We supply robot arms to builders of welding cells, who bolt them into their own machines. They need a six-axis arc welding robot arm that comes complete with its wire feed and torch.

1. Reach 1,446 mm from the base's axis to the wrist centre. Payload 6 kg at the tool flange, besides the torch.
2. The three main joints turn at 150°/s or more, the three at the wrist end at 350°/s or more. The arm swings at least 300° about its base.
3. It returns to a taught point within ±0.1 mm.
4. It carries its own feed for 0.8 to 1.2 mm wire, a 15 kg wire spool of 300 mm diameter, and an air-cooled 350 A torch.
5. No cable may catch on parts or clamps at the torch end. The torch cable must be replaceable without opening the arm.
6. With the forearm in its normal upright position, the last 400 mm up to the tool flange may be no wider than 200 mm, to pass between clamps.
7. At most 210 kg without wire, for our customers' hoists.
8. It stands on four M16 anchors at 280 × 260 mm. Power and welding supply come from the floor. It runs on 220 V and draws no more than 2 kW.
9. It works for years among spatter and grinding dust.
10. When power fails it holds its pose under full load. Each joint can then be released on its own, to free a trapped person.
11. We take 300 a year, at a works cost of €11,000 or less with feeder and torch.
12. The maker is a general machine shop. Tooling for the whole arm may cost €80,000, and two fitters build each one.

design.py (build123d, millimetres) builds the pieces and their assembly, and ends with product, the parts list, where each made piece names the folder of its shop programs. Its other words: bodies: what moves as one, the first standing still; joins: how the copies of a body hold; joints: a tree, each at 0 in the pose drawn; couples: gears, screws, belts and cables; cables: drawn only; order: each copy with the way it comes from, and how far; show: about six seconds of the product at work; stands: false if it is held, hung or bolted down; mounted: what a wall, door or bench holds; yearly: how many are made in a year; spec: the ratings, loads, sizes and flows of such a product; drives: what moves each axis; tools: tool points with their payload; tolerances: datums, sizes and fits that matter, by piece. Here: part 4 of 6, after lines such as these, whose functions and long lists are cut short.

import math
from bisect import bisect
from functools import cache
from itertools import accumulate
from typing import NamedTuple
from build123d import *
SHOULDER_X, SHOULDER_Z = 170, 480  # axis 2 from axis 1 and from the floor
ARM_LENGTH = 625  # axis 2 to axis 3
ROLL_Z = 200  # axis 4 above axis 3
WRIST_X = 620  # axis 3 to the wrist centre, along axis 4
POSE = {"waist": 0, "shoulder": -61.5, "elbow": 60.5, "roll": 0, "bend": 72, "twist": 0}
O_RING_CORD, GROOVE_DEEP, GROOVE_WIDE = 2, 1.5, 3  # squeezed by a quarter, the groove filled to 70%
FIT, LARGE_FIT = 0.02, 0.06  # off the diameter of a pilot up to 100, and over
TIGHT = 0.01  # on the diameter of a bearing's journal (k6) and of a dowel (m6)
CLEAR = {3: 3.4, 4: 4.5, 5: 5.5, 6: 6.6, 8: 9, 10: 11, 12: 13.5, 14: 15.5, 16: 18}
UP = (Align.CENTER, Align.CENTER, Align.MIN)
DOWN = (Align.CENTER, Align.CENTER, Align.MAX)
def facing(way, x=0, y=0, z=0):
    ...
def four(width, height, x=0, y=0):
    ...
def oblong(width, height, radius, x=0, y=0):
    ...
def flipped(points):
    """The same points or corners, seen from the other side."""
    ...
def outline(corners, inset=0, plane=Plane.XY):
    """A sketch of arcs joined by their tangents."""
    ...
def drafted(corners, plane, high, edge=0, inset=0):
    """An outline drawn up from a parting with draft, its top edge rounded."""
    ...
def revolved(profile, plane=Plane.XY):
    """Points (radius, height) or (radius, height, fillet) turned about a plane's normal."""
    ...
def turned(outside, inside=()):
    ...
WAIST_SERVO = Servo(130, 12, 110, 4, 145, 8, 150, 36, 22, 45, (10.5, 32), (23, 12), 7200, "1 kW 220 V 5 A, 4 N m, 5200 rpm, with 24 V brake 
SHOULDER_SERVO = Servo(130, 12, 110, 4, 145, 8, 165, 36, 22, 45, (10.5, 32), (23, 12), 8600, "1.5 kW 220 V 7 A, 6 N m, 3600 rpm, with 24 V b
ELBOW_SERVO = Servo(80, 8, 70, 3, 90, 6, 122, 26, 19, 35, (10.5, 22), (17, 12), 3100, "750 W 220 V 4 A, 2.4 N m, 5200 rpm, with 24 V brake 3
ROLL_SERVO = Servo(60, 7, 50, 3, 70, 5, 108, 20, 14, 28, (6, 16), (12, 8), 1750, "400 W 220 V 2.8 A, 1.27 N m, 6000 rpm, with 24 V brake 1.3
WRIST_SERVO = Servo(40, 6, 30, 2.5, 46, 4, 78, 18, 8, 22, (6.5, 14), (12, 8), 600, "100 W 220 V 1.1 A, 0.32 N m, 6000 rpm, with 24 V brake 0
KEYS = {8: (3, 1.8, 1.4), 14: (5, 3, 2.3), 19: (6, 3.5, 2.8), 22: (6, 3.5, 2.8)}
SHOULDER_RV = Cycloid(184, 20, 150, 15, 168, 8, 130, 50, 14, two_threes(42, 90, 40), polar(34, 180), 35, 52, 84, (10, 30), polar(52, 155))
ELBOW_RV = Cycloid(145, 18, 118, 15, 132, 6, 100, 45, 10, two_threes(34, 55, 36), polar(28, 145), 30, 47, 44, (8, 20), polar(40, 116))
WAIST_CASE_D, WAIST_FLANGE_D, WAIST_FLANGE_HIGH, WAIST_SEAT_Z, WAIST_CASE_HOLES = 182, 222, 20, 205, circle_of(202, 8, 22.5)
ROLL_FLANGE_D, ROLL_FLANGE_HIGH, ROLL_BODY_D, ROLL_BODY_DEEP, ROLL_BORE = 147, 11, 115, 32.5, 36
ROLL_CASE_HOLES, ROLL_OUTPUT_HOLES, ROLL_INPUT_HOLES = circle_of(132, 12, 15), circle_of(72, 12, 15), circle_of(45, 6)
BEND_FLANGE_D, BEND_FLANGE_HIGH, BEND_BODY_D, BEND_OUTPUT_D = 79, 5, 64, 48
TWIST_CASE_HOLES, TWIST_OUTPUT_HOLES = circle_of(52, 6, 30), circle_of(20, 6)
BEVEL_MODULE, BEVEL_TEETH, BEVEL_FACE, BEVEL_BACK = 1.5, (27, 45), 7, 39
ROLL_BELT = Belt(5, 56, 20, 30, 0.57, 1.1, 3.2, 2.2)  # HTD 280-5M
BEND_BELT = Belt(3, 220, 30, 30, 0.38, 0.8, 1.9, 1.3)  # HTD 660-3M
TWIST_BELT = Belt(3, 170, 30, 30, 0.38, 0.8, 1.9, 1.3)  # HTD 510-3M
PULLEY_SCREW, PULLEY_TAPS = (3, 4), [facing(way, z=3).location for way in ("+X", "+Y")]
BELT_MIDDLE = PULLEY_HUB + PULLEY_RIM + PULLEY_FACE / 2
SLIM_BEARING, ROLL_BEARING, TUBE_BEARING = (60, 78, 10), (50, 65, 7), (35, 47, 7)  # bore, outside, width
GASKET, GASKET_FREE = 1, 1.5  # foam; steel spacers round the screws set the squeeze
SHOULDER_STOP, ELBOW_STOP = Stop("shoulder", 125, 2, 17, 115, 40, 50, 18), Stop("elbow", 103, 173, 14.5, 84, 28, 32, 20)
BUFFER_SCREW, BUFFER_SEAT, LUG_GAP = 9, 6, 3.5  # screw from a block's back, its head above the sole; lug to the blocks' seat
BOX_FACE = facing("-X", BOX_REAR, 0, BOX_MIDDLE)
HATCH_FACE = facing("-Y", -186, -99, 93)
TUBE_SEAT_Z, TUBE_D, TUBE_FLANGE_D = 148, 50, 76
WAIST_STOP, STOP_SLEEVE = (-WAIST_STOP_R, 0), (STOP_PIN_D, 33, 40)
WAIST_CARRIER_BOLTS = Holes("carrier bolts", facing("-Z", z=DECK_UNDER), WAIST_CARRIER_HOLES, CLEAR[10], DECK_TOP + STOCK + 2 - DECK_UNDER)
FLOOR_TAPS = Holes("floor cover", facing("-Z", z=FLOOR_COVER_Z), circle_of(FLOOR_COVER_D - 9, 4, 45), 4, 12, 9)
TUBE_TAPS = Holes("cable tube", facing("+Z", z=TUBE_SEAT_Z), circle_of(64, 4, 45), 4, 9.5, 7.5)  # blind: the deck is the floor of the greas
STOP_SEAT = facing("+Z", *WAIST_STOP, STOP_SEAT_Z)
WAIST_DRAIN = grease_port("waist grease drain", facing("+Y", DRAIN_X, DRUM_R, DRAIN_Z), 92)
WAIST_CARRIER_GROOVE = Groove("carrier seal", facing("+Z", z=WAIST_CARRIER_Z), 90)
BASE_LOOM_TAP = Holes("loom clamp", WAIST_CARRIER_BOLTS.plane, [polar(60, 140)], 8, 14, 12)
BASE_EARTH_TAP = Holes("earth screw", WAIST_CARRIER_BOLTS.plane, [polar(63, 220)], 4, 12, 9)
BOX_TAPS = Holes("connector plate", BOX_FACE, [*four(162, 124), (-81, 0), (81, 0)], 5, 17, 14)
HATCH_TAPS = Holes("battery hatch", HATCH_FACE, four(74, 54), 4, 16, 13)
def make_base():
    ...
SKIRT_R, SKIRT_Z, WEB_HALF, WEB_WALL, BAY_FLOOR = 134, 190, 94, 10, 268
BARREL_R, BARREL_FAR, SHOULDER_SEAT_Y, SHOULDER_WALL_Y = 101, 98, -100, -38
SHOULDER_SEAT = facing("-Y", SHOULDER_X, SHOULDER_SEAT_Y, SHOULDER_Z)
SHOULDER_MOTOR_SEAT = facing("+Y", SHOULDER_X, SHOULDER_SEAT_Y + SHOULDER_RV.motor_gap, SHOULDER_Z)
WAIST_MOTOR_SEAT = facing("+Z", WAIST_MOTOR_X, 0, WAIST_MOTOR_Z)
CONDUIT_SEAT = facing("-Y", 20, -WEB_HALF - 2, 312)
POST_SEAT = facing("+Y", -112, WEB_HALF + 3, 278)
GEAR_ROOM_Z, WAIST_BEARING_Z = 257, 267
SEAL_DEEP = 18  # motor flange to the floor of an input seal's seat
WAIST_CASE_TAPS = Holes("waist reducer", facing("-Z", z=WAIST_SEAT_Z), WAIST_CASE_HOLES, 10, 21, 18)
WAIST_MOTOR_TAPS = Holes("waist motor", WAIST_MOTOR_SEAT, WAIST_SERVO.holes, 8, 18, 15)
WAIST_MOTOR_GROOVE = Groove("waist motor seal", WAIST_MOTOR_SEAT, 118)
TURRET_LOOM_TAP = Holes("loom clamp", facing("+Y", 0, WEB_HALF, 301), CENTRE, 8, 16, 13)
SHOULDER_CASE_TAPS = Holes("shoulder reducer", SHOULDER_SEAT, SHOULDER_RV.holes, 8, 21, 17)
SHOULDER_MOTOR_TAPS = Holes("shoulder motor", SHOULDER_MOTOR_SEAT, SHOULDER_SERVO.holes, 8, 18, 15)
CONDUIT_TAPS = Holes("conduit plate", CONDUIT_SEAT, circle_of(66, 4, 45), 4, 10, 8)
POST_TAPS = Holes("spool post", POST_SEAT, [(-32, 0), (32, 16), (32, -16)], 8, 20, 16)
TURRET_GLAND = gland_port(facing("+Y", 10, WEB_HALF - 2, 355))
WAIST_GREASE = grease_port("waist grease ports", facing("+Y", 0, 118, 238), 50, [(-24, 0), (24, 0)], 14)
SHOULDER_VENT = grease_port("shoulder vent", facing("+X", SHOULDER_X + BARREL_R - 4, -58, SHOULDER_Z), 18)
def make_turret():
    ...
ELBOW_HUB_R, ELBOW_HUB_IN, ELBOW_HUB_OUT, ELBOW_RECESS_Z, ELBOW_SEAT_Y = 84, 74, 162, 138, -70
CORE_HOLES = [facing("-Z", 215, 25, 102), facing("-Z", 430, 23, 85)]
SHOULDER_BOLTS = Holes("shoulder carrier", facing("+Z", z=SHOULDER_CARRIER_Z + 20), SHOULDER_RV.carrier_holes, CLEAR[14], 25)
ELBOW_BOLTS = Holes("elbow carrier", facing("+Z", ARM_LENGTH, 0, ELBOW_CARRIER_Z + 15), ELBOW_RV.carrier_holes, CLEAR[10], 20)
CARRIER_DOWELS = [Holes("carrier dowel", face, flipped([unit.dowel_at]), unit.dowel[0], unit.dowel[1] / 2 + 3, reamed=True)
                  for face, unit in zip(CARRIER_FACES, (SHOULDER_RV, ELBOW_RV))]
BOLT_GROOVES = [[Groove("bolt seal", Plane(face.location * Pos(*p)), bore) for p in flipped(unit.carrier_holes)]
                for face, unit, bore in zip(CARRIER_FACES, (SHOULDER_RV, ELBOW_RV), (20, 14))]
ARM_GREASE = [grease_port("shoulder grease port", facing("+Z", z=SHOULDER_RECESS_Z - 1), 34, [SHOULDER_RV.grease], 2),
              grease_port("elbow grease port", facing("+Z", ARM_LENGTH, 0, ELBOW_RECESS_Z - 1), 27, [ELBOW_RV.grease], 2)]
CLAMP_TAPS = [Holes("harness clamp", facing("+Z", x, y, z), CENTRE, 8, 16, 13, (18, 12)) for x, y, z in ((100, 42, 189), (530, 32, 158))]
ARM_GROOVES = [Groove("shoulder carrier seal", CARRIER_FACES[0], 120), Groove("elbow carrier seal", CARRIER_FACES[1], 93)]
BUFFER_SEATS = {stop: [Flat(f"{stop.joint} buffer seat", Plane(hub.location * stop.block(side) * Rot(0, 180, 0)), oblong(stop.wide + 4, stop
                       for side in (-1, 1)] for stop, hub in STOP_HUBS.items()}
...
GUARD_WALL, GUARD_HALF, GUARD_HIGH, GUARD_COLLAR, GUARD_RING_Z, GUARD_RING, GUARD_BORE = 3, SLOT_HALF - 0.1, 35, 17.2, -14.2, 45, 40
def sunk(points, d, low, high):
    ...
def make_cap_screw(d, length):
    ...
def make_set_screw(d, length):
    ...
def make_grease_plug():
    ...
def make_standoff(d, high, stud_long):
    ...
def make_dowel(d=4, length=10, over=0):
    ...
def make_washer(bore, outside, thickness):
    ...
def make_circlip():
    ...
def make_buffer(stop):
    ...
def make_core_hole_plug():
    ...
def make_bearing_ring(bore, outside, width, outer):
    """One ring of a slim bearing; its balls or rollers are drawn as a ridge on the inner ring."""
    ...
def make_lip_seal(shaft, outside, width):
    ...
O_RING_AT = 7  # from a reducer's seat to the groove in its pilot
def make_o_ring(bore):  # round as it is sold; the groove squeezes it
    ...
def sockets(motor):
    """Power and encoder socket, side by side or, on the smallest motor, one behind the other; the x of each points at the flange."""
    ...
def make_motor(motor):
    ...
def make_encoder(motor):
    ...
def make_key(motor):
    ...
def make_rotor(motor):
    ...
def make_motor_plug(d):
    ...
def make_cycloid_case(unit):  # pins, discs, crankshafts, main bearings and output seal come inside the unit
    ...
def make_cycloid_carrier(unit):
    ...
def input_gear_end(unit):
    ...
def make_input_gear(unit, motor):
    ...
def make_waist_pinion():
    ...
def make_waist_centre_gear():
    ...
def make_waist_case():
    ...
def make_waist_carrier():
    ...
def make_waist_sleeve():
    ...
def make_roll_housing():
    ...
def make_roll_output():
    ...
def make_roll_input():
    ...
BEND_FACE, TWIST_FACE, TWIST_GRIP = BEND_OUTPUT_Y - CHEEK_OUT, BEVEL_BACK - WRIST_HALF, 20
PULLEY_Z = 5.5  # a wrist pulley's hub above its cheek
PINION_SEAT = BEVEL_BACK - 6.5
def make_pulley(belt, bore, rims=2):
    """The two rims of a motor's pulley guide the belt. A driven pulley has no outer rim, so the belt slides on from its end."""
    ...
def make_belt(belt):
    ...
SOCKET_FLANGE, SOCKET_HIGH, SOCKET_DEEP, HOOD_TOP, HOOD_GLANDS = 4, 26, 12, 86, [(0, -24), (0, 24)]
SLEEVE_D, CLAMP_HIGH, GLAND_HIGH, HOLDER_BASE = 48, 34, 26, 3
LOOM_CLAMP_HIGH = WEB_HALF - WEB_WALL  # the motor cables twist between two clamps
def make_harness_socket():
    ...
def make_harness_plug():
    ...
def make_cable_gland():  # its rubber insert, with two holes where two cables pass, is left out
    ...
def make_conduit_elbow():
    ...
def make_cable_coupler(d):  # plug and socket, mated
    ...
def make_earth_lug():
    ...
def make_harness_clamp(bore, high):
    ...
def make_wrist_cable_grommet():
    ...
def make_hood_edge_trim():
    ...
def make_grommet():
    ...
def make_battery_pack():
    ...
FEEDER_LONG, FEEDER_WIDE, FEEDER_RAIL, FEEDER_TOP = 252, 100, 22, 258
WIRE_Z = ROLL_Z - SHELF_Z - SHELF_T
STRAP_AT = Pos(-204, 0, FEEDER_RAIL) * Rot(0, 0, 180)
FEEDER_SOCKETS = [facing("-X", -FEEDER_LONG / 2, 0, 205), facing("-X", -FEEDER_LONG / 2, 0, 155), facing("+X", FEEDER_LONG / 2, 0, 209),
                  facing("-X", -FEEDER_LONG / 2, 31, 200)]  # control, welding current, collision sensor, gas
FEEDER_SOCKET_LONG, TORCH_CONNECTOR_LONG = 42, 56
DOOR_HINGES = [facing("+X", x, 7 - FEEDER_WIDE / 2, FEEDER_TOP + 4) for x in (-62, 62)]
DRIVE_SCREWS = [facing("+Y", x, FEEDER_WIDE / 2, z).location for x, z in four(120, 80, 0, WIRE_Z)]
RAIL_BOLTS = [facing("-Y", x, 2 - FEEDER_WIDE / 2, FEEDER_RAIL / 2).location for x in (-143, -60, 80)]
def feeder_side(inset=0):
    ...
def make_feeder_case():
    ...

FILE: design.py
def make_feeder_door():
    with BuildPart() as door:
        add(drafted(feeder_side(), Plane.XZ.offset(FEEDER_WIDE / 2), 5, 3))
        extrude(outline(oblong(22, 36, 4, 0, 63), plane=Plane.XZ.offset(FEEDER_WIDE / 2 + 2)), 4, mode=Mode.SUBTRACT)  # slide latch
        extrude(outline(oblong(16, 14, 3, 0, 70), plane=Plane.XZ.offset(FEEDER_WIDE / 2 + 2)), 5)
        with BuildSketch(facing("+X", 0, -FEEDER_WIDE / 2, FEEDER_RAIL)):  # its bolt
            Polygon((-1, 15), (2, 15), (2, 6), (5, 6), (5, 24), (-1, 24), align=None)
        extrude(amount=8, both=True)
        with Locations(DOOR_HINGES):
            Cylinder(5, 14)
            with Locations((-9, -2.5)):
                Box(3, 8, 14)
            with Locations((-6, 0)):
                Box(7, 3, 14)
            Cylinder(2.05, 14, mode=Mode.SUBTRACT)
    return door.part


def make_feeder_drive():
    back = Plane.XZ.offset(2 - FEEDER_WIDE / 2)
    with BuildPart() as drive:
        extrude(outline(oblong(150, 110, 10, 0, WIRE_Z), plane=back), 38)
        with Locations(back.offset(38)):
            with Locations(four(56, 38, 0, WIRE_Z)):  # four rolls
                Cylinder(18.5, 18, align=UP)
        with Locations((0, 16, WIRE_Z + 45)):  # motor
            Cylinder(30, 92, align=UP)
        with Locations(DRIVE_SCREWS):
            Cylinder(3, 18, align=DOWN, mode=Mode.SUBTRACT)
    return drive.part


def make_feeder_socket():
    return lathe_piece(([(28, 0, 4), (22, 4, 22), (15, 22, FEEDER_SOCKET_LONG)],))


def make_torch_connector():
    return lathe_piece(([(30, 0, 6), (20, 6, TORCH_CONNECTOR_LONG)], [(5, 0, TORCH_CONNECTOR_LONG)]))


# ---------------------------------------------------------------- bought: case and spindle for a D300 wire spool, EN ISO 544
SPOOL_CASE, SPOOL_CASE_HALF, SPOOL_CASE_WALL = [(0, 0, 162), (-222, -26, 30)], 64, 3
LID_BEAD, CLASP_BARB = (2, 5), 0.7
WIRE_CONDUIT_D = 11
WIRE_OUTLET = Pos(*SPOOL_CASE[1][:2], SPOOL_CASE_HALF - 12) * Rot(0, 0, 210) * facing("+X", SPOOL_CASE[1][2]).location


def spool_shell(way):
    with BuildPart() as shell:
        corners = SPOOL_CASE if way == "+Z" else flipped(SPOOL_CASE)
        add(drafted(corners, facing(way, z=SPOOL_CASE_HALF), SPOOL_CASE_HALF, 16))
        add(drafted(corners, facing(way, z=SPOOL_CASE_HALF), SPOOL_CASE_HALF - SPOOL_CASE_WALL, 13, SPOOL_CASE_WALL), mode=Mode.SUBTRACT)
    return shell.part


def make_spool_case():
    high = LID_BEAD[1]
    with BuildPart() as clasp:
        with BuildSketch(Plane.XZ):
            Polygon((-4, -26), (3, -26), (3, high + 4), (0.5, high + 4), (-CLASP_BARB, high), (0, high), (0, -19), (-4, -19), align=None)
        extrude(amount=28, both=True)
    with BuildPart() as case:
        add(spool_shell("-Z"))
        with Locations((0, 0, SPOOL_CASE_HALF)):
            with PolarLocations(SPOOL_CASE[0][2] + LID_BEAD[0], 2, -48):
                add(clasp.part)
        with Locations(WIRE_OUTLET):  # the wire conduit's socket
            add(turned([(18, -SPOOL_CASE_WALL, 20)]))
            Cylinder(WIRE_CONDUIT_D / 2, 20, align=UP, mode=Mode.SUBTRACT)
            Cylinder(2.5, 12, mode=Mode.SUBTRACT)
        sunk(SPINDLE_SCREWS, SPINDLE_SPACER[1] + 0.2, 0, SPOOL_CASE_WALL)
    return case.part


def make_spool_lid():
    with BuildPart() as lid:
        add(spool_shell("+Z"))
        with BuildSketch(Plane.XY.offset(SPOOL_CASE_HALF)):
            add(outline(SPOOL_CASE, -LID_BEAD[0]))
            add(outline(SPOOL_CASE, 1), mode=Mode.SUBTRACT)
        extrude(amount=LID_BEAD[1])
    return lid.part


def make_spool_spindle():  # all plastic round its blind inserts, so the live wire has no path to the earthed post
    with BuildPart() as spindle:
        add(turned([(100, SPOOL_CASE_WALL, 9), (50, 9, 113), (70, 113, 122)]))
        with Locations((44.5, 0, 9)):  # drive pin for the spool's hole of 10
            Cylinder(4.5, 14, align=UP)
        sunk(SPINDLE_SCREWS, 8, SPOOL_CASE_WALL, 21)
    return spindle.part


# ---------------------------------------------------------------- bought: collision sensor and torch, z from the wrist centre
# Holder and neck each stand in a keyed socket under a captive union nut, so the bent neck goes back one way only
SENSOR_FRONT, NECK_SEAT, HOLDER_FRONT, NECK_BEND, NECK_RADIUS, NECK_LONG, NOZZLE_LONG = 210, 348, 356, 17, 60, 76, 76
NECK_END = Pos(0, -NECK_RADIUS, HOLDER_FRONT) * Rot(NECK_BEND, 0, 0) * Pos(0, NECK_RADIUS, NECK_LONG)
HOLDER_SPIGOT, HOLDER_THREAD, NECK_SPIGOT, NECK_THREAD, SPIGOT_LONG, UNION_LONG, UNION_COLLAR = 24, 34, 16, 28, 13, 10, 3


def spigot_key(d, seat, mode=Mode.ADD):
    play = FIT if mode == Mode.SUBTRACT else 0
    with Locations((d / 2, 0, seat)):
        Box(4 + 10 * play, 4 + play, SPIGOT_LONG + 10 * play, align=DOWN, mode=mode)

def make_collision_sensor():
    folds = [(SENSOR_D - 4 * (k % 2), ADAPTER_FRONT + 4 * k, ADAPTER_FRONT + 4 * k + 4) for k in range(3, 9)]
    floor = SENSOR_FRONT - SPIGOT_LONG - 2
    with BuildPart() as sensor:
        add(turned([(SENSOR_D - FIT, SENSOR_SEAT, folds[0][1]), *folds, (HOLDER_THREAD, folds[-1][2], SENSOR_FRONT)],
                   [(SENSOR_BORE, SENSOR_SEAT, floor), (HOLDER_SPIGOT, floor, SENSOR_FRONT)]))
        spigot_key(HOLDER_SPIGOT, SENSOR_FRONT, Mode.SUBTRACT)
        sunk(SENSOR_HOLES.points, 4, SENSOR_SEAT, SENSOR_SEAT + 10)
        sunk(SENSOR_DOWEL.points, SENSOR_DOWEL.d + FIT, SENSOR_SEAT, SENSOR_SEAT + 5)
    return sensor.part


def make_torch_holder():
    spigot, rear, collar, floor = (HOLDER_SPIGOT - FIT) / 2, SENSOR_FRONT - SPIGOT_LONG, SENSOR_FRONT + UNION_COLLAR, NECK_SEAT - SPIGOT_LONG - 2
    with BuildPart() as holder:
        add(revolved([(2.5, rear), (spigot, rear), (spigot, SENSOR_FRONT), (16, SENSOR_FRONT), (16, collar), (13.5, collar), (13.5, 220), (15, 222), (17, 266),
                      (24, 276, 4), (24, 310, 4), (NECK_THREAD / 2, 318), (NECK_THREAD / 2, NECK_SEAT), (NECK_SPIGOT / 2, NECK_SEAT), (NECK_SPIGOT / 2, floor), (2.5, floor)]))
        spigot_key(HOLDER_SPIGOT, SENSOR_FRONT)
        spigot_key(NECK_SPIGOT, NECK_SEAT, Mode.SUBTRACT)
    return holder.part


def make_union_nut(thread, outside, lip, seat):
    low, collar = seat - UNION_LONG, seat + UNION_COLLAR
    return lathe_piece(([(outside, low, collar + 4)], [(thread, low, collar), (lip, collar, collar + 4)]))


def make_torch_neck():
    spigot, rear, collar = (NECK_SPIGOT - FIT) / 2, NECK_SEAT - SPIGOT_LONG, NECK_SEAT + UNION_COLLAR
    with BuildPart() as neck:
        add(revolved([(2.5, rear), (spigot, rear), (spigot, NECK_SEAT), (13, NECK_SEAT), (13, collar), (10.5, collar), (10.5, HOLDER_FRONT), (2.5, HOLDER_FRONT)]))
        spigot_key(NECK_SPIGOT, NECK_SEAT)
        with BuildSketch(Plane.XY.offset(HOLDER_FRONT)):
            Circle(10.5)
            Circle(2.5, mode=Mode.SUBTRACT)
        revolve(axis=Axis((0, -NECK_RADIUS, HOLDER_FRONT), (1, 0, 0)), revolution_arc=NECK_BEND)
        add(revolved([(2.5, -NECK_LONG), (10.5, -NECK_LONG), (10.5, 0), (7, 0), (7, 12), (5, 14), (5, 44), (3, 44), (3, 34), (2.5, 34)], Plane(NECK_END)))
        with Locations([NECK_END * facing(way, z=26).location for way in ("+X", "+Y")]):  # gas ports
            Cylinder(1, 12, mode=Mode.SUBTRACT)
    return neck.part


def make_gas_nozzle():
    with BuildPart() as nozzle:
        add(revolved([(7, 0), (9, 0), (9, NOZZLE_LONG - 16), (7.5, NOZZLE_LONG), (6, NOZZLE_LONG), (7, NOZZLE_LONG - 16)]))
    return nozzle.part


def make_contact_tip():
    with BuildPart() as tip:
        add(revolved([(0.7, 36), (3, 36), (3, 44), (4, 44), (4, 66), (2.5, 74), (0.7, 74)]))
    return tip.part


# ---------------------------------------------------------------- where the links stand
TURRET = Rot(0, 0, POSE["waist"])
SHOULDER = TURRET * Pos(SHOULDER_X, 0, SHOULDER_Z) * Rot(0, POSE["shoulder"], 0)
ARM = SHOULDER * Plane((0, 0, 0), (0, 0, 1), (0, -1, 0)).location
ELBOW = SHOULDER * Pos(0, 0, ARM_LENGTH) * Rot(0, POSE["elbow"], 0)
FOREARM = ELBOW * Pos(0, 0, ROLL_Z) * Rot(POSE["roll"], 0, 0)
WRIST = FOREARM * Pos(WRIST_X, 0, 0) * Rot(0, POSE["bend"], 0)
FLANGE = WRIST * Rot(POSE["twist"], 0, 0) * facing("+X").location

OVER = Rot(180, 0, 0)
REAR_PLATE = BOX_FACE.offset(GASKET).location
HARNESS_SOCKETS = [REAR_PLATE * Pos(*p, CONNECTOR_PLATE_T) for p in SOCKETS]
BOARDS = [REAR_PLATE * OVER * Pos(*p, STANDOFF) for p in BOARD_PLACES]
HATCH_LID = HATCH_FACE.offset(GASKET).location
BATTERY = HATCH_LID * OVER
WAIST_MOTOR = TURRET * WAIST_MOTOR_SEAT.location * OVER
SHOULDER_UNIT = TURRET * SHOULDER_SEAT.location
SHOULDER_MOTOR = TURRET * SHOULDER_MOTOR_SEAT.location * OVER * Rot(0, 0, -90)
TURRET_FITTING = TURRET * CONDUIT_SEAT.offset(CONDUIT_PLATE_T).location * Rot(0, 0, -52)
SPOOL = TURRET * POST_SEAT.location * Pos(*SPOOL_AT, POST_T + SPOOL_STAND_OFF)
CLAMPS = [ARM * tap.plane.location * Rot(0, 0, turn) for tap, turn in zip(CLAMP_TAPS, (-8, 22))]
LOOM_CLAMPS = [BASE_LOOM_TAP.places()[0] * Rot(0, 0, 40), TURRET * TURRET_LOOM_TAP.places(-WEB_WALL)[0] * OVER * Rot(0, 0, 90)]
LOOM_SEAL = TURRET * Plane((0, 0, TUBE_TOP + 1 + LOOM_SEAL_T), z_dir=(0, 0, -1)).location
SLEEVE_TIE = TURRET * Plane((44, -360, 331), z_dir=(0, -0.95, 0.3)).location
ELBOW_UNIT = ELBOW * ELBOW_SEAT.location
ELBOW_MOTOR = ELBOW * ELBOW_MOTOR_SEAT.location * OVER
SIDE_LID = ELBOW * SIDE_FACE.offset(GASKET).location
ELBOW_FITTING = SIDE_LID * SIDE_FITTING_TAP.places()[0] * Rot(0, 0, 208)
COUPLERS = [ELBOW * Pos(126 + 17 * k, -114, 150) for k in range(4)]  # the wrist's cables part behind the side cover
ROLL_UNIT = ELBOW * ROLL_SEAT.location
ROLL_AXIS = ELBOW * Plane((0, 0, ROLL_Z), BELT_FACE.x_dir, (1, 0, 0)).location
ROLL_PLATE = ELBOW * BELT_FLOOR.location * Pos(ROLL_BELT.span, 0)
ROLL_MOTOR, ROLL_PULLEY = ROLL_PLATE * Rot(0, 0, 90), ROLL_PLATE * Pos(0, 0, 6)
FOREARM_AXIS = FOREARM * facing("+X").location
BEND_UNIT, BEND_PLATE = FOREARM * FAR_CHEEK.location, FOREARM * BEND_MOTOR_SEAT.location
BEND_MOTOR, BEND_INPUT = BEND_PLATE * Rot(0, 0, 180), BEND_PLATE * Pos(BEND_BELT.span, 0)
TWIST_UNIT, TWIST_PLATE = WRIST * TWIST_SEAT.location, FOREARM * TWIST_MOTOR_SEAT.location
TWIST_MOTOR, TWIST_INPUT = TWIST_PLATE * Rot(0, 0, 180), TWIST_PLATE * Pos(TWIST_BELT.span, 0)
PINION = WRIST * facing("-Y").location
WRIST_AXIS = WRIST * facing("+X").location
GUARD = WRIST * GUARD_TAPS.plane.location
MOTORS = {"Waist": (WAIST_SERVO, WAIST_MOTOR), "Shoulder": (SHOULDER_SERVO, SHOULDER_MOTOR), "Elbow": (ELBOW_SERVO, ELBOW_MOTOR),
          "Roll": (ROLL_SERVO, ROLL_MOTOR), "Bend": (WRIST_SERVO, BEND_MOTOR), "Twist": (WRIST_SERVO, TWIST_MOTOR)}
PLUGS = ("motor plug", "encoder plug")


def up(frame, z):
    return frame * Pos(0, 0, z)


def into(frame, holes, grip=0):
    return [frame * place for place in holes.places(grip)]


def spread(frame, points, z):
    return [frame * Pos(*p, z) for p in points]


def washered(screw, washer, places, size):
    return {washer: places, screw: [up(place, size[2]) for place in places]}


def from_behind(frame, motor):
    return [place * OVER for place in spread(frame, motor.holes, -motor.flange_high)]


def motor_places(axis):
    motor, frame = MOTORS[axis]
    turn = Rot(0, 0, {"Waist": 0, "Bend": 90, "Twist": -90}.get(axis, 180))  # the plugs point where their cables come from
    plugs = {f"{axis} {name}": frame * socket * turn for name, socket in zip(PLUGS, sockets(motor))}
    return {f"{axis} motor": frame, f"{axis} encoder": frame, **plugs}


def pulley_places(name, frame, bore):
    side, deep, _ = KEYS[bore]
    tips = (bore / 2 - deep + side, (bore - FIT) / 2)
    return {name: frame, f"{name} set screw": [up(frame * tap, tip + PULLEY_SCREW[1]) for tap, tip in zip(PULLEY_TAPS, tips)]}


# body: {piece: its place, or the places of its copies}
PLACES = {
    "base": {
        "Base": Location(), "Waist reducer carrier": Location(), "Waist carrier bolt": WAIST_CARRIER_BOLTS.places(),
        "Waist cable tube": Location(), "Waist tube screw": TUBE_TAPS.places(4),
        "Waist tube O ring": Pos(0, 0, TUBE_SEAT_Z - GROOVE_DEEP / 2), "Waist carrier O ring": WAIST_CARRIER_GROOVE.place(), "Base loom clamp": LOOM_CLAMPS[0],
        "Waist stop pin": STOP_SEAT.location, "Waist buffer": STOP_SEAT.location, "Base grease plug": WAIST_DRAIN.places(),
        "Connector gasket": BOX_FACE.location, "Connector plate spacer": BOX_TAPS.places(),
        "Connector plate": REAR_PLATE, "Connector plate screw": BOX_TAPS.places(GASKET + CONNECTOR_PLATE_T),
        "Harness socket": HARNESS_SOCKETS[1], "Harness plug": HARNESS_SOCKETS[1],
        "Encoder harness socket": HARNESS_SOCKETS[0], "Encoder harness plug": HARNESS_SOCKETS[0], "Socket screw": into(REAR_PLATE, SOCKET_TAPS, SOCKET_FLANGE),
        "Plug gland": [p for hood in HARNESS_SOCKETS for p in spread(hood, HOOD_GLANDS, HOOD_TOP)],
        "Standoff": spread(REAR_PLATE * OVER, STANDOFF_TAPS.points, 0), "Board screw": spread(REAR_PLATE * OVER, STANDOFF_TAPS.points, STANDOFF + BOARD_T),
        "Encoder battery board": BOARDS[0], "Brake board": BOARDS[1],
        "Earth lug": (EARTHS := spread(REAR_PLATE * OVER, EARTH_TAP.points, 0) + [BASE_EARTH_TAP.places()[0] * Rot(0, 0, 60)]),
        "Earth screw": up(EARTHS[0], EARTH_LUG_T), "Base earth screw": up(EARTHS[1], EARTH_LUG_T),
        "Floor cover": FLOOR_TAPS.plane.location, "Floor cover screw": FLOOR_TAPS.places(FLOOR_COVER_T),
        "Hatch gasket": HATCH_FACE.location, "Hatch spacer": HATCH_TAPS.places(), "Battery hatch": HATCH_LID, "Hatch screw": HATCH_TAPS.places(GASKET + HATCH_T),
        "Battery pack": BATTERY, "Battery holder screw": spread(BATTERY, BATTERY_TAPS.points, HOLDER_BASE)},
    "turret": {
        "Turret": TURRET, "Waist reducer case": TURRET, "Waist case bolt": into(TURRET, WAIST_CASE_TAPS, WAIST_FLANGE_HIGH),
        "Waist O ring": up(TURRET, WAIST_SEAT_Z + O_RING_AT), "Waist lip seal": up(TURRET, WAIST_BEARING_Z + 9) * OVER,
        "Centre gear bearing outer ring": up(TURRET, GEAR_ROOM_Z),
        **motor_places("Waist"), "Waist motor screw": into(TURRET, WAIST_MOTOR_TAPS, WAIST_SERVO.flange_high), "Waist motor O ring": TURRET * WAIST_MOTOR_GROOVE.place(),
        "Shoulder reducer case": SHOULDER_UNIT, "Shoulder case bolt": into(TURRET, SHOULDER_CASE_TAPS, SHOULDER_RV.flange_high),
        "Shoulder O ring": up(SHOULDER_UNIT, -O_RING_AT), "Shoulder lip seal": up(SHOULDER_MOTOR, SEAL_DEEP - 7),
        **motor_places("Shoulder"), "Shoulder motor screw": into(TURRET, SHOULDER_MOTOR_TAPS, SHOULDER_SERVO.flange_high),
        "Turret loom clamp": LOOM_CLAMPS[1], "Loom seal": LOOM_SEAL, "Hood edge trim": TURRET * facing("+Y", SHOULDER_X, BARREL_FAR, SHOULDER_Z).location,
        "Turret grease plug": into(TURRET, WAIST_GREASE) + into(TURRET, SHOULDER_VENT), "Turret gland": into(TURRET, TURRET_GLAND),
        "Conduit plate": TURRET * CONDUIT_SEAT.location, "Conduit plate screw": into(TURRET, CONDUIT_TAPS, CONDUIT_PLATE_T), "Turret conduit elbow": TURRET_FITTING,
        "Spool post": TURRET * POST_SEAT.location, "Post screw": into(TURRET, POST_TAPS, POST_T), "Spool spacer": up(SPOOL, -SPOOL_STAND_OFF),
        "Spool case": SPOOL, "Spool case lid": SPOOL, "Spool spindle": SPOOL, "Spindle spacer": spread(SPOOL, SPINDLE_SCREWS, 0),
        "Spindle screw": [p * OVER for p in spread(SPOOL, SPINDLE_SCREWS, -SPOOL_STAND_OFF - POST_T)]},
    "centre gear": {
        "Waist centre gear": TURRET, "Waist reducer input sleeve": TURRET, "Centre gear screw": into(TURRET, CENTRE_GEAR_HOLES),
        "Centre gear bearing inner ring": up(TURRET, GEAR_ROOM_Z)},
    "waist rotor": {
        "Waist rotor": WAIST_MOTOR, "Waist key": WAIST_MOTOR, "Waist pinion": WAIST_MOTOR,
        "Pinion washer": up(WAIST_MOTOR, PINION_END), "Waist pinion screw": up(WAIST_MOTOR, PINION_END + 3)},
    "shoulder rotor": {
        "Shoulder rotor": SHOULDER_MOTOR, "Shoulder key": SHOULDER_MOTOR, "Shoulder reducer input gear": SHOULDER_MOTOR,
        **washered("Shoulder input screw", "Shoulder input seal", [up(SHOULDER_MOTOR, input_gear_end(SHOULDER_RV))], BONDED_SEAL)},
    "lower arm": {
        "Lower arm": ARM, "Shoulder reducer carrier": up(ARM, -SHOULDER_SEAT_Y), "Shoulder carrier O ring": ARM * ARM_GROOVES[0].place(),
        **washered("Shoulder carrier bolt", "Shoulder bolt washer", into(ARM, SHOULDER_BOLTS), WASHER[14]),
        "Shoulder bolt O ring": [ARM * groove.place() for groove in BOLT_GROOVES[0]], "Shoulder dowel": into(ARM, CARRIER_DOWELS[0], 1 - CARRIER_DOWELS[0].depth),
        "Elbow reducer carrier": ARM * Pos(ARM_LENGTH, 0, -ELBOW_SEAT_Y), "Elbow carrier O ring": ARM * ARM_GROOVES[1].place(),
        **washered("Elbow carrier bolt", "Elbow bolt washer", into(ARM, ELBOW_BOLTS), WASHER[10]),
        "Elbow bolt O ring": [ARM * groove.place() for groove in BOLT_GROOVES[1]], "Elbow dowel": into(ARM, CARRIER_DOWELS[1], 1 - CARRIER_DOWELS[1].depth),
        "Arm grease plug": [into(ARM, port)[0] for port in ARM_GREASE], "Core hole plug": [ARM * plane.location for plane in CORE_HOLES], "Harness clamp": CLAMPS,
        **{f"{stop.joint.title()} buffer": [ARM * seat.plane.location for seat in pair] for stop, pair in BUFFER_SEATS.items()},
        "Arm buffer screw": [into(ARM, tap, BUFFER_SEAT)[0] for tap in BUFFER_TAPS]},
    "elbow housing": {
        "Elbow housing": ELBOW, "Elbow reducer case": ELBOW_UNIT, "Elbow case bolt": into(ELBOW, ELBOW_CASE_TAPS, ELBOW_RV.flange_high),
        "Elbow O ring": up(ELBOW_UNIT, -O_RING_AT), "Elbow lip seal": up(ELBOW_MOTOR, SEAL_DEEP - 7),
        **motor_places("Elbow"), "Elbow motor screw": into(ELBOW, ELBOW_MOTOR_TAPS, ELBOW_SERVO.flange_high),
        "Elbow grease plug": into(ELBOW, ELBOW_VENT), "Elbow gland": into(ELBOW, ELBOW_GLAND),
        "Roll reducer housing": ROLL_UNIT, "Roll case screw": into(ELBOW, ROLL_CASE_TAPS, ROLL_FLANGE_HIGH), "Roll shaft bearing outer ring": up(ROLL_AXIS, ROLL_WALL_X),
        **motor_places("Roll"), "Roll motor plate": ROLL_PLATE, "Roll motor screw": from_behind(ROLL_PLATE, ROLL_SERVO),
        **washered("Roll plate screw", "Roll plate washer", into(ELBOW, ROLL_PLATE_TAPS, ROLL_PLATE_T), WASHER[5]),
        **washered("Roll keeper screw", "Roll keeper washer", into(ELBOW, ROLL_KEEPER_TAPS), KEEPER),
        "Wrist cable grommet": ELBOW * BELT_FLOOR.location * Pos(*WRIST_CABLE_HOLE), "Roll belt": up(ROLL_PULLEY, BELT_MIDDLE) * Rot(0, 0, 180),
        "Lead guide standoff": into(ELBOW, LEAD_GUIDE_TAPS), "Rear lead guide": up(ELBOW * BELT_FLOOR.location, GUIDE_POST_L),
        "Rear guide screw": into(ELBOW, LEAD_GUIDE_TAPS, GUIDE_POST_L + REAR_GUIDE_T), "Torch cable guide tube": ROLL_AXIS,
        "Elbow rear cover": ELBOW * BELT_FACE.location, "Rear cover screw": into(ELBOW, REAR_COVER_TAPS, REAR_COVER_RIM),
        "Torch cable grommet": up(ELBOW * BELT_FACE.location, REAR_COVER_HIGH),
        "Side cover gasket": ELBOW * SIDE_FACE.location, "Elbow side cover": SIDE_LID, "Side cover screw": into(ELBOW, SIDE_COVER_TAPS, GASKET + COVER_GRIP),
        "Side cover spacer": into(ELBOW, SIDE_COVER_TAPS), "Cover conduit elbow": ELBOW_FITTING,
        "Wrist cable coupler": COUPLERS[::2], "Wrist encoder coupler": COUPLERS[1::2],
        **washered("Ear screw", "Ear washer", into(ELBOW, EAR_TAP), WASHER[5]),
        "Feeder shelf": up(ELBOW, SHELF_Z), "Shelf screw": into(ELBOW, SHELF_TAPS, SHELF_T),
        "Wire feeder case": (FEEDER := ELBOW * Pos(FEEDER_X, 0, SHELF_Z + SHELF_T)), "Wire feeder door": FEEDER, "Wire feeder drive": FEEDER,
        "Feeder drive screw": [FEEDER * place for place in DRIVE_SCREWS],
        **washered("Feeder rail bolt", "Feeder rail washer", [FEEDER * place for place in RAIL_BOLTS], WASHER[8]),
        "Feeder socket": [FEEDER * plane.location for plane in FEEDER_SOCKETS], "Torch connector": FEEDER * facing("+X", FEEDER_LONG / 2, 0, WIRE_Z).location,
        "Feeder screw": [p * OVER for p in spread(FEEDER, FEEDER_SCREWS, -SHELF_T)],
        "Bundle strap": FEEDER * STRAP_AT, "Strap screw": spread(FEEDER * STRAP_AT, STRAP_SCREWS, STRAP_T)},
    "elbow rotor": {
        "Elbow rotor": ELBOW_MOTOR, "Elbow key": ELBOW_MOTOR, "Elbow reducer input gear": ELBOW_MOTOR,
        **washered("Elbow input screw", "Elbow input seal", [up(ELBOW_MOTOR, input_gear_end(ELBOW_RV))], BONDED_SEAL)},
    "roll rotor": {"Roll rotor": ROLL_PLATE, "Roll key": ROLL_PLATE, **pulley_places("Roll motor pulley", ROLL_PULLEY, ROLL_SERVO.shaft)},
    "roll input": {
        "Roll reducer input shaft": up(ROLL_AXIS, ROLL_SEAT_X), "Roll coupling": ROLL_AXIS, "Coupling screw": into(ROLL_AXIS, COUPLING_HOLES),
        "Roll shaft": ROLL_AXIS, "Roll shaft screw": into(ROLL_AXIS, COUPLING_TAPS, 5), "Roll shaft bearing inner ring": up(ROLL_AXIS, ROLL_WALL_X),
        "Tube bearing outer ring": up(ROLL_AXIS, TUBE_BEARING_X), "Tube bearing circlip": up(ROLL_AXIS, CIRCLIP_X)},
    "forearm": {
        "Forearm": FOREARM, "Roll reducer output": up(FOREARM_AXIS, ROLL_SEAT_X), "Forearm bolt": spread(FOREARM_AXIS, ROLL_OUTPUT_HOLES, FOREARM_WALL_X),
        "Roll cable tube": FOREARM_AXIS, "Tube collar": FOREARM_AXIS, "Tube bearing inner ring": up(FOREARM_AXIS, TUBE_BEARING_X),
        "Front lead guide": FOREARM_AXIS, "Front guide screw": into(FOREARM_AXIS, FRONT_GUIDE_HOLES),
        "Roof plug": into(FOREARM, ROOF_TAP), "Belly screw": into(FOREARM, BELLY_TAP),
        "Bend reducer housing": BEND_UNIT, "Bend case screw": into(FOREARM, BEND_CASE_TAPS, BEND_FLANGE_HIGH),
        "Wrist bearing outer ring": (WRIST_BEARING := up(FOREARM * NEAR_CHEEK.location, -10)),
        **motor_places("Bend"), **motor_places("Twist"), "Wrist motor plate": [BEND_PLATE, TWIST_PLATE],
        "Bend motor screw": from_behind(BEND_PLATE, WRIST_SERVO), "Twist motor screw": from_behind(TWIST_PLATE, WRIST_SERVO),
        **washered("Wrist plate screw", "Wrist plate washer", into(FOREARM, BEND_PLATE_TAPS, WRIST_PLATE_T) + into(FOREARM, TWIST_PLATE_TAPS, WRIST_PLATE_T), WASHER[4]),
        **washered("Wrist keeper screw", "Wrist keeper washer", into(FOREARM, WRIST_KEEPER_TAPS), KEEPER),
        "Bend belt": up(BEND_PLATE, PULLEY_Z + BELT_MIDDLE), "Twist belt": up(TWIST_PLATE, PULLEY_Z + BELT_MIDDLE),
        "Motor tray": up(FOREARM, TRAY_TAPS.plane.origin.Z - TRAY_POST_L - TRAY_T), "Tray standoff": into(FOREARM, TRAY_TAPS),
        "Tray screw": into(FOREARM, TRAY_TAPS, TRAY_POST_L + TRAY_T),
        "Forearm gasket": [FOREARM * facing("-Y", y=y).location for y in (-CHEEK_OUT, CHEEK_OUT + GASKET_FREE)],
        "Forearm cover spacer": into(FOREARM, NEAR_COVER_TAPS) + into(FOREARM, FAR_COVER_TAPS),
        "Near forearm cover": up(FOREARM * NEAR_COVER_TAPS.plane.location, GASKET), "Far forearm cover": up(FOREARM * FAR_COVER_TAPS.plane.location, GASKET),
        "Forearm cover screw": into(FOREARM, NEAR_COVER_TAPS, GASKET + COVER_GRIP) + into(FOREARM, FAR_COVER_TAPS, GASKET + COVER_GRIP)},
    "bend rotor": {"Bend rotor": BEND_PLATE, "Bend key": BEND_PLATE, **pulley_places("Bend motor pulley", up(BEND_PLATE, PULLEY_Z), WRIST_SERVO.shaft)},
    "bend input": {
        "Bend reducer wave generator": BEND_INPUT, "Bend input key": BEND_INPUT,
        **pulley_places("Bend input pulley", up(BEND_INPUT, PULLEY_Z), WRIST_SERVO.shaft)},
    "twist rotor": {"Twist rotor": TWIST_PLATE, "Twist key": TWIST_PLATE, **pulley_places("Twist motor pulley", up(TWIST_PLATE, PULLEY_Z), WRIST_SERVO.shaft)},
    "twist input": {
        "Twist reducer wave generator": up(TWIST_INPUT, WRIST_HALF - CHEEK_OUT), "Twist input key": TWIST_INPUT,
        **pulley_places("Twist input pulley", up(TWIST_INPUT, PULLEY_Z), WRIST_SERVO.shaft)},

    "wrist": {
        "Wrist body": WRIST, "Bend reducer output": WRIST * facing("+Y", y=CHEEK_OUT).location, "Wrist bolt": into(WRIST, WRIST_BOLTS),
        "Twist reducer housing": TWIST_UNIT, "Twist case screw": into(WRIST, TWIST_CASE_TAPS, TWIST_GRIP), "Wrist bearing inner ring": WRIST_BEARING,
        "Flange bearing outer ring": up(WRIST_AXIS, FLANGE_BEARING_X), "Bearing retainer": WRIST_AXIS, "Retainer screw": into(WRIST_AXIS, RETAINER_HOLES),
        "Flange lip seal": up(WRIST_AXIS, RETAINER[1][0][2]) * OVER,
        "Gear guard": GUARD, "Guard O ring": up(GUARD, GUARD_RING_Z), "Guard bush": up(GUARD, GUARD_WALL) * OVER,
        "Guard screw": into(WRIST, GUARD_TAPS, GUARD_WALL), "Wrist grease plug": into(WRIST, WRIST_GREASE)},
    "twist pinion": {
        "Twist reducer output": TWIST_UNIT, "Bevel pinion": PINION, "Bevel pinion shim": up(PINION, BEVEL_BACK - SHIM),
        "Bevel pinion screw": [p * OVER for p in spread(PINION, TWIST_OUTPUT_HOLES, PINION_SEAT)]},
    "flange": {
        "Hollow flange": FLANGE, "Flange bearing inner ring": up(FLANGE, FLANGE_BEARING_X), "Bearing lock nut": up(FLANGE, FLANGE_BEARING_X - LOCK_NUT_HIGH),
        "Bevel wheel": FLANGE, "Bevel wheel shim": up(FLANGE, GEAR_SEAT_X), "Bevel wheel key": FLANGE * GEAR_KEYWAY.plane.location * Rot(0, 0, 90),
        "Bevel wheel set screw": up(FLANGE * GEAR_FLAT.plane.location, 6),
        "Flange dowel": into(FLANGE, TOOL_DOWEL, -6), "Torch adapter": FLANGE, "Adapter screw": into(FLANGE, ADAPTER_HOLES),
        "Collision sensor": FLANGE, "Sensor dowel": into(FLANGE, SENSOR_DOWEL, -6), "Sensor screw": [p * OVER for p in spread(FLANGE, SENSOR_HOLES.points, TORCH_ADAPTER[1][1][1])],
        "Torch holder": FLANGE, "Holder nut": FLANGE, "Torch neck": FLANGE, "Neck nut": FLANGE, "Contact tip": FLANGE * NECK_END, "Gas nozzle": FLANGE * NECK_END},
}
AT = {name: place if isinstance(place, list) else [place] for body in PLACES.values() for name, place in body.items()}

# ISO 4762 cap screws: thread and length. The arm's carrier bolts bear on washers of 300 HV and are tightened to 65 kN (M14) and 32 kN (M10).
# All are class 12.9 and go in with thread lock, which their names leave out
SCREWS = {
    "Waist carrier bolt": (10, 40), "Waist tube screw": (4, 10), "Connector plate screw": (5, 16), "Socket screw": (4, 8),
    "Board screw": (3, 6), "Hatch screw": (4, 12), "Battery holder screw": (3, 6), "Waist case bolt": (10, 35), "Waist motor screw": (8, 25),
    "Shoulder case bolt": (8, 35), "Shoulder motor screw": (8, 25), "Conduit plate screw": (4, 12), "Post screw": (8, 25), "Spindle screw": (8, 60),
    "Centre gear screw": (5, 20), "Waist pinion screw": (6, 16), "Shoulder input screw": (6, 90), "Shoulder carrier bolt": (14, 45), "Elbow carrier bolt": (10, 30),
    "Arm buffer screw": (6, 16), "Elbow case bolt": (6, 30), "Elbow motor screw": (6, 20), "Roll case screw": (5, 20), "Roll motor screw": (5, 12),
    "Roll plate screw": (5, 16), "Rear cover screw": (4, 12), "Side cover screw": (4, 25), "Shelf screw": (8, 20), "Feeder screw": (8, 20), "Strap screw": (6, 16),
    "Feeder drive screw": (6, 16), "Elbow input screw": (6, 55), "Coupling screw": (4, 10), "Roll shaft screw": (4, 12), "Forearm bolt": (5, 20), "Bend case screw": (3, 12),
    "Bend motor screw": (4, 10), "Twist motor screw": (4, 10), "Wrist plate screw": (4, 12), "Tray screw": (4, 8), "Forearm cover screw": (4, 25),
    "Wrist bolt": (4, 12), "Twist case screw": (3, 25), "Retainer screw": (3, 10), "Guard screw": (3, 8), "Bevel pinion screw": (3, 12), "Adapter screw": (4, 12),
    "Earth screw": (4, 5), "Base earth screw": (4, 8), "Floor cover screw": (4, 8), "Roll keeper screw": (4, 8), "Wrist keeper screw": (4, 8),
    "Sensor screw": (4, 16), "Ear screw": (5, 10), "Belly screw": (6, 10), "Feeder rail bolt": (8, 12),
    "Front guide screw": (3, 16), "Rear guide screw": (4, 10),
}
O_RINGS = {"Waist O ring": WAIST_CASE_D - 2 * GROOVE_DEEP, "Shoulder O ring": SHOULDER_RV.pilot - 2 * GROOVE_DEEP, "Elbow O ring": ELBOW_RV.pilot - 2 * GROOVE_DEEP,
           "Waist tube O ring": TUBE_D, "Waist carrier O ring": WAIST_CARRIER_GROOVE.bore, "Waist motor O ring": WAIST_MOTOR_GROOVE.bore,
           "Shoulder carrier O ring": ARM_GROOVES[0].bore, "Elbow carrier O ring": ARM_GROOVES[1].bore,
           "Shoulder bolt O ring": BOLT_GROOVES[0][0].bore, "Elbow bolt O ring": BOLT_GROOVES[1][0].bore, "Guard O ring": GUARD_RING}
BRIGHT_SCREWS = ("Shoulder carrier bolt", "Elbow carrier bolt", "Hatch screw", "Connector plate screw", "Earth screw", "Base earth screw",
                 "Roll case screw", "Ear screw", "Feeder rail bolt")  # zinc flake coated


def placed(name, piece):
    return [place * piece for place in AT[name]]


def screws(name):
    return placed(name, make_cap_screw(*SCREWS[name]))


if __name__ == "__main__":
    assembly = Compound(children=[
        *placed("Base", make_base()),  # Base
        *placed("Waist reducer carrier", make_waist_carrier()),  # Waist reducer carrier
        *screws("Waist carrier bolt"),  # Waist carrier bolt
        *placed("Waist cable tube", make_waist_cable_tube()),  # Waist cable tube
        *screws("Waist tube screw"),  # Waist tube screw
        *placed("Waist tube O ring", make_o_ring(O_RINGS["Waist tube O ring"])),  # Waist tube O ring
        *placed("Waist carrier O ring", make_o_ring(O_RINGS["Waist carrier O ring"])),  # Waist carrier O ring
        *placed("Base loom clamp", make_harness_clamp(LOOM_D, LOOM_CLAMP_HIGH)),  # Base loom clamp
        *placed("Waist stop pin", make_waist_stop_pin()),  # Waist stop pin
        *placed("Waist buffer", make_washer(*STOP_SLEEVE)),  # Waist buffer
        *placed("Base grease plug", make_grease_plug()),  # Base grease plug
        *placed("Connector gasket", make_connector_gasket()),  # Connector gasket
        *placed("Connector plate spacer", make_washer(*WASHER[5])),  # Connector plate spacer
        *placed("Connector plate", make_connector_plate()),  # Connector plate
        *screws("Connector plate screw"),  # Connector plate screw
        *placed("Harness socket", make_harness_socket()),  # Harness socket
        *placed("Harness plug", make_harness_plug()),  # Harness plug
        *placed("Encoder harness socket", make_harness_socket()),  # Encoder harness socket
        *placed("Encoder harness plug", make_harness_plug()),  # Encoder harness plug
        *screws("Socket screw"),  # Socket screw
        *placed("Plug gland", make_cable_gland()),  # Plug gland
        *placed("Standoff", make_standoff(3, STANDOFF, CONNECTOR_PLATE_T)),  # Standoff
        *screws("Board screw"),  # Board screw
        *placed("Encoder battery board", make_encoder_battery_board()),  # Encoder battery board
        *placed("Brake board", make_brake_board()),  # Brake board
        *placed("Earth lug", make_earth_lug()),  # Earth lug
        *screws("Earth screw"),  # Earth screw
        *screws("Base earth screw"),  # Base earth screw
        *placed("Floor cover", make_floor_cover()),  # Floor cover
        *screws("Floor cover screw"),  # Floor cover screw
        *placed("Hatch gasket", make_hatch_gasket()),  # Hatch gasket
        *placed("Hatch spacer", make_washer(*COVER_SPACER)),  # Hatch spacer
        *placed("Battery hatch", make_battery_hatch()),  # Battery hatch
        *screws("Hatch screw"),  # Hatch screw
        *placed("Battery pack", make_battery_pack()),  # Battery pack
        *screws("Battery holder screw"),  # Battery holder screw
        *placed("Turret", make_turret()),  # Turret
        *placed("Waist reducer case", make_waist_case()),  # Waist reducer case
        *screws("Waist case bolt"),  # Waist case bolt
        *placed("Waist O ring", make_o_ring(O_RINGS["Waist O ring"])),  # Waist O ring
        *placed("Waist lip seal", make_lip_seal(TUBE_D, 72, 8)),  # Waist lip seal
        *placed("Centre gear bearing outer ring", make_bearing_ring(*SLIM_BEARING, outer=True)),  # Centre gear bearing outer ring
        *placed("Waist motor", make_motor(WAIST_SERVO)),  # Waist motor
        *placed("Waist encoder", make_encoder(WAIST_SERVO)),  # Waist encoder
        *placed("Waist motor plug", make_motor_plug(WAIST_SERVO.plugs[0])),  # Waist motor plug
        *placed("Waist encoder plug", make_motor_plug(WAIST_SERVO.plugs[1])),  # Waist encoder plug
        *screws("Waist motor screw"),  # Waist motor screw
        *placed("Waist motor O ring", make_o_ring(O_RINGS["Waist motor O ring"])),  # Waist motor O ring
        *placed("Shoulder reducer case", make_cycloid_case(SHOULDER_RV)),  # Shoulder reducer case
        *screws("Shoulder case bolt"),  # Shoulder case bolt
        *placed("Shoulder O ring", make_o_ring(O_RINGS["Shoulder O ring"])),  # Shoulder O ring
        *placed("Shoulder lip seal", make_lip_seal(SHOULDER_RV.hub, SHOULDER_RV.seal, 7)),  # Shoulder lip seal
        *placed("Shoulder motor", make_motor(SHOULDER_SERVO)),  # Shoulder motor
        *placed("Shoulder encoder", make_encoder(SHOULDER_SERVO)),  # Shoulder encoder
        *placed("Shoulder motor plug", make_motor_plug(SHOULDER_SERVO.plugs[0])),  # Shoulder motor plug
        *placed("Shoulder encoder plug", make_motor_plug(SHOULDER_SERVO.plugs[1])),  # Shoulder encoder plug
        *screws("Shoulder motor screw"),  # Shoulder motor screw
        *placed("Turret loom clamp", make_harness_clamp(LOOM_SEAL_D, LOOM_CLAMP_HIGH)),  # Turret loom clamp
        *placed("Loom seal", make_loom_seal()),  # Loom seal
        *placed("Hood edge trim", make_hood_edge_trim()),  # Hood edge trim
        *placed("Turret grease plug", make_grease_plug()),  # Turret grease plug
        *placed("Turret gland", make_cable_gland()),  # Turret gland
        *placed("Conduit plate", make_conduit_plate()),  # Conduit plate
        *screws("Conduit plate screw"),  # Conduit plate screw
        *placed("Turret conduit elbow", make_conduit_elbow()),  # Turret conduit elbow
        *placed("Spool post", make_spool_post()),  # Spool post
        *screws("Post screw"),  # Post screw
        *placed("Spool spacer", make_spool_spacer()),  # Spool spacer
        *placed("Spool case", make_spool_case()),  # Spool case
        *placed("Spool case lid", make_spool_lid()),  # Spool case lid
        *placed("Spool spindle", make_spool_spindle()),  # Spool spindle
        *placed("Spindle spacer", make_washer(*SPINDLE_SPACER)),  # Spindle spacer
        *screws("Spindle screw"),  # Spindle screw
        *placed("Waist centre gear", make_waist_centre_gear()),  # Waist centre gear
        *placed("Waist reducer input sleeve", make_waist_sleeve()),  # Waist reducer input sleeve
        *screws("Centre gear screw"),  # Centre gear screw
        *placed("Centre gear bearing inner ring", make_bearing_ring(*SLIM_BEARING, outer=False)),  # Centre gear bearing inner ring
        *placed("Waist rotor", make_rotor(WAIST_SERVO)),  # Waist rotor
        *placed("Waist key", make_key(WAIST_SERVO)),  # Waist key
        *placed("Waist pinion", make_waist_pinion()),  # Waist pinion
        *placed("Pinion washer", make_washer(CLEAR[6], 28, 3)),  # Pinion washer
        *screws("Waist pinion screw"),  # Waist pinion screw
        *placed("Shoulder rotor", make_rotor(SHOULDER_SERVO)),  # Shoulder rotor
        *placed("Shoulder key", make_key(SHOULDER_SERVO)),  # Shoulder key
        *placed("Shoulder reducer input gear", make_input_gear(SHOULDER_RV, SHOULDER_SERVO)),  # Shoulder reducer input gear
        *placed("Shoulder input seal", make_washer(*BONDED_SEAL)),  # Shoulder input seal
        *screws("Shoulder input screw"),  # Shoulder input screw
        *placed("Lower arm", make_lower_arm()),  # Lower arm
        *placed("Shoulder reducer carrier", make_cycloid_carrier(SHOULDER_RV)),  # Shoulder reducer carrier
        *placed("Shoulder carrier O ring", make_o_ring(O_RINGS["Shoulder carrier O ring"])),  # Shoulder carrier O ring
        *placed("Shoulder bolt O ring", make_o_ring(O_RINGS["Shoulder bolt O ring"])),  # Shoulder bolt O ring
        *placed("Shoulder dowel", make_dowel(*SHOULDER_RV.dowel, TIGHT)),  # Shoulder dowel
        *placed("Shoulder bolt washer", make_washer(*WASHER[14])),  # Shoulder bolt washer
        *screws("Shoulder carrier bolt"),  # Shoulder carrier bolt
        *placed("Elbow reducer carrier", make_cycloid_carrier(ELBOW_RV)),  # Elbow reducer carrier
        *placed("Elbow carrier O ring", make_o_ring(O_RINGS["Elbow carrier O ring"])),  # Elbow carrier O ring
        *placed("Elbow bolt O ring", make_o_ring(O_RINGS["Elbow bolt O ring"])),  # Elbow bolt O ring
        *placed("Elbow dowel", make_dowel(*ELBOW_RV.dowel, TIGHT)),  # Elbow dowel
        *placed("Elbow bolt washer", make_washer(*WASHER[10])),  # Elbow bolt washer
        *screws("Elbow carrier bolt"),  # Elbow carrier bolt
        *placed("Arm grease plug", make_grease_plug()),  # Arm grease plug
        *placed("Core hole plug", make_core_hole_plug()),  # Core hole plug
        *placed("Harness clamp", make_harness_clamp(SLEEVE_D, CLAMP_HIGH)),  # Harness clamp
        *placed("Shoulder buffer", make_buffer(SHOULDER_STOP)),  # Shoulder buffer
        *placed("Elbow buffer", make_buffer(ELBOW_STOP)),  # Elbow buffer
        *screws("Arm buffer screw"),  # Arm buffer screw
        *placed("Elbow housing", make_elbow_housing()),  # Elbow housing
        *placed("Elbow reducer case", make_cycloid_case(ELBOW_RV)),  # Elbow reducer case
        *screws("Elbow case bolt"),  # Elbow case bolt
        *placed("Elbow O ring", make_o_ring(O_RINGS["Elbow O ring"])),  # Elbow O ring
        *placed("Elbow lip seal", make_lip_seal(ELBOW_RV.hub, ELBOW_RV.seal, 7)),  # Elbow lip seal
        *placed("Elbow motor", make_motor(ELBOW_SERVO)),  # Elbow motor
        *placed("Elbow encoder", make_encoder(ELBOW_SERVO)),  # Elbow encoder
        *placed("Elbow motor plug", make_motor_plug(ELBOW_SERVO.plugs[0])),  # Elbow motor plug
        *placed("Elbow encoder plug", make_motor_plug(ELBOW_SERVO.plugs[1])),  # Elbow encoder plug
        *screws("Elbow motor screw"),  # Elbow motor screw
        *placed("Elbow grease plug", make_grease_plug()),  # Elbow grease plug
        *placed("Elbow gland", make_cable_gland()),  # Elbow gland
        *placed("Roll reducer housing", make_roll_housing()),  # Roll reducer housing
        *screws("Roll case screw"),  # Roll case screw
        *placed("Roll shaft bearing outer ring", make_bearing_ring(*ROLL_BEARING, outer=True)),  # Roll shaft bearing outer ring
        *placed("Roll motor", make_motor(ROLL_SERVO)),  # Roll motor
        *placed("Roll encoder", make_encoder(ROLL_SERVO)),  # Roll encoder
        *placed("Roll motor plug", make_motor_plug(ROLL_SERVO.plugs[0])),  # Roll motor plug
        *placed("Roll encoder plug", make_motor_plug(ROLL_SERVO.plugs[1])),  # Roll encoder plug
        *placed("Roll motor plate", make_roll_motor_plate()),  # Roll motor plate
        *screws("Roll motor screw"),  # Roll motor screw
        *placed("Roll plate washer", make_washer(*WASHER[5])),  # Roll plate washer
        *screws("Roll plate screw"),  # Roll plate screw
        *placed("Roll keeper washer", make_washer(*KEEPER)),  # Roll keeper washer
        *screws("Roll keeper screw"),  # Roll keeper screw
        *placed("Wrist cable grommet", make_wrist_cable_grommet()),  # Wrist cable grommet
        *placed("Roll belt", make_belt(ROLL_BELT)),  # Roll belt
        *placed("Elbow rear cover", make_elbow_rear_cover()),  # Elbow rear cover
        *screws("Rear cover screw"),  # Rear cover screw
        *placed("Torch cable grommet", make_grommet()),  # Torch cable grommet
        *placed("Side cover gasket", make_side_cover_gasket()),  # Side cover gasket
        *placed("Elbow side cover", make_elbow_side_cover()),  # Elbow side cover
        *screws("Side cover screw"),  # Side cover screw
        *placed("Side cover spacer", make_washer(*COVER_SPACER)),  # Side cover spacer
        *placed("Cover conduit elbow", make_conduit_elbow()),  # Cover conduit elbow
        *placed("Wrist cable coupler", make_cable_coupler(WRIST_SERVO.plugs[0])),  # Wrist cable coupler
        *placed("Wrist encoder coupler", make_cable_coupler(WRIST_SERVO.plugs[1])),  # Wrist encoder coupler
        *placed("Ear washer", make_washer(*WASHER[5])),  # Ear washer
        *screws("Ear screw"),  # Ear screw
        *placed("Feeder shelf", make_feeder_shelf()),  # Feeder shelf
        *screws("Shelf screw"),  # Shelf screw
        *placed("Wire feeder case", make_feeder_case()),  # Wire feeder case
        *placed("Wire feeder door", make_feeder_door()),  # Wire feeder door
        *placed("Wire feeder drive", make_feeder_drive()),  # Wire feeder drive
        *screws("Feeder drive screw"),  # Feeder drive screw
        *placed("Feeder rail washer", make_washer(*WASHER[8])),  # Feeder rail washer
        *screws("Feeder rail bolt"),  # Feeder rail bolt
        *placed("Feeder socket", make_feeder_socket()),  # Feeder socket
        *placed("Torch connector", make_torch_connector()),  # Torch connector
        *screws("Feeder screw"),  # Feeder screw
        *placed("Bundle strap", make_bundle_strap()),  # Bundle strap
        *screws("Strap screw"),  # Strap screw
        *placed("Elbow rotor", make_rotor(ELBOW_SERVO)),  # Elbow rotor
        *placed("Elbow key", make_key(ELBOW_SERVO)),  # Elbow key
        *placed("Elbow reducer input gear", make_input_gear(ELBOW_RV, ELBOW_SERVO)),  # Elbow reducer input gear
        *placed("Elbow input seal", make_washer(*BONDED_SEAL)),  # Elbow input seal
        *screws("Elbow input screw"),  # Elbow input screw
        *placed("Roll rotor", make_rotor(ROLL_SERVO)),  # Roll rotor
        *placed("Roll key", make_key(ROLL_SERVO)),  # Roll key
        *placed("Roll motor pulley", make_pulley(ROLL_BELT, ROLL_SERVO.shaft)),  # Roll motor pulley
        *placed("Roll motor pulley set screw", make_set_screw(*PULLEY_SCREW)),  # Roll motor pulley set screw
        *placed("Roll reducer input shaft", make_roll_input()),  # Roll reducer input shaft
        *placed("Roll coupling", make_roll_coupling()),  # Roll coupling
        *screws("Coupling screw"),  # Coupling screw
        *placed("Roll shaft", make_roll_shaft()),  # Roll shaft
        *screws("Roll shaft screw"),  # Roll shaft screw
        *placed("Roll shaft bearing inner ring", make_bearing_ring(*ROLL_BEARING, outer=False)),  # Roll shaft bearing inner ring
        *placed("Forearm", make_forearm()),  # Forearm
        *placed("Roll reducer output", make_roll_output()),  # Roll reducer output
        *screws("Forearm bolt"),  # Forearm bolt
        *placed("Roll cable tube", make_roll_cable_tube()),  # Roll cable tube
        *placed("Tube collar", make_tube_collar()),  # Tube collar
        *placed("Tube bearing outer ring", make_bearing_ring(*TUBE_BEARING, outer=True)),  # Tube bearing outer ring
        *placed("Tube bearing inner ring", make_bearing_ring(*TUBE_BEARING, outer=False)),  # Tube bearing inner ring
        *placed("Tube bearing circlip", make_circlip()),  # Tube bearing circlip
        *placed("Front lead guide", make_front_lead_guide()),  # Front lead guide
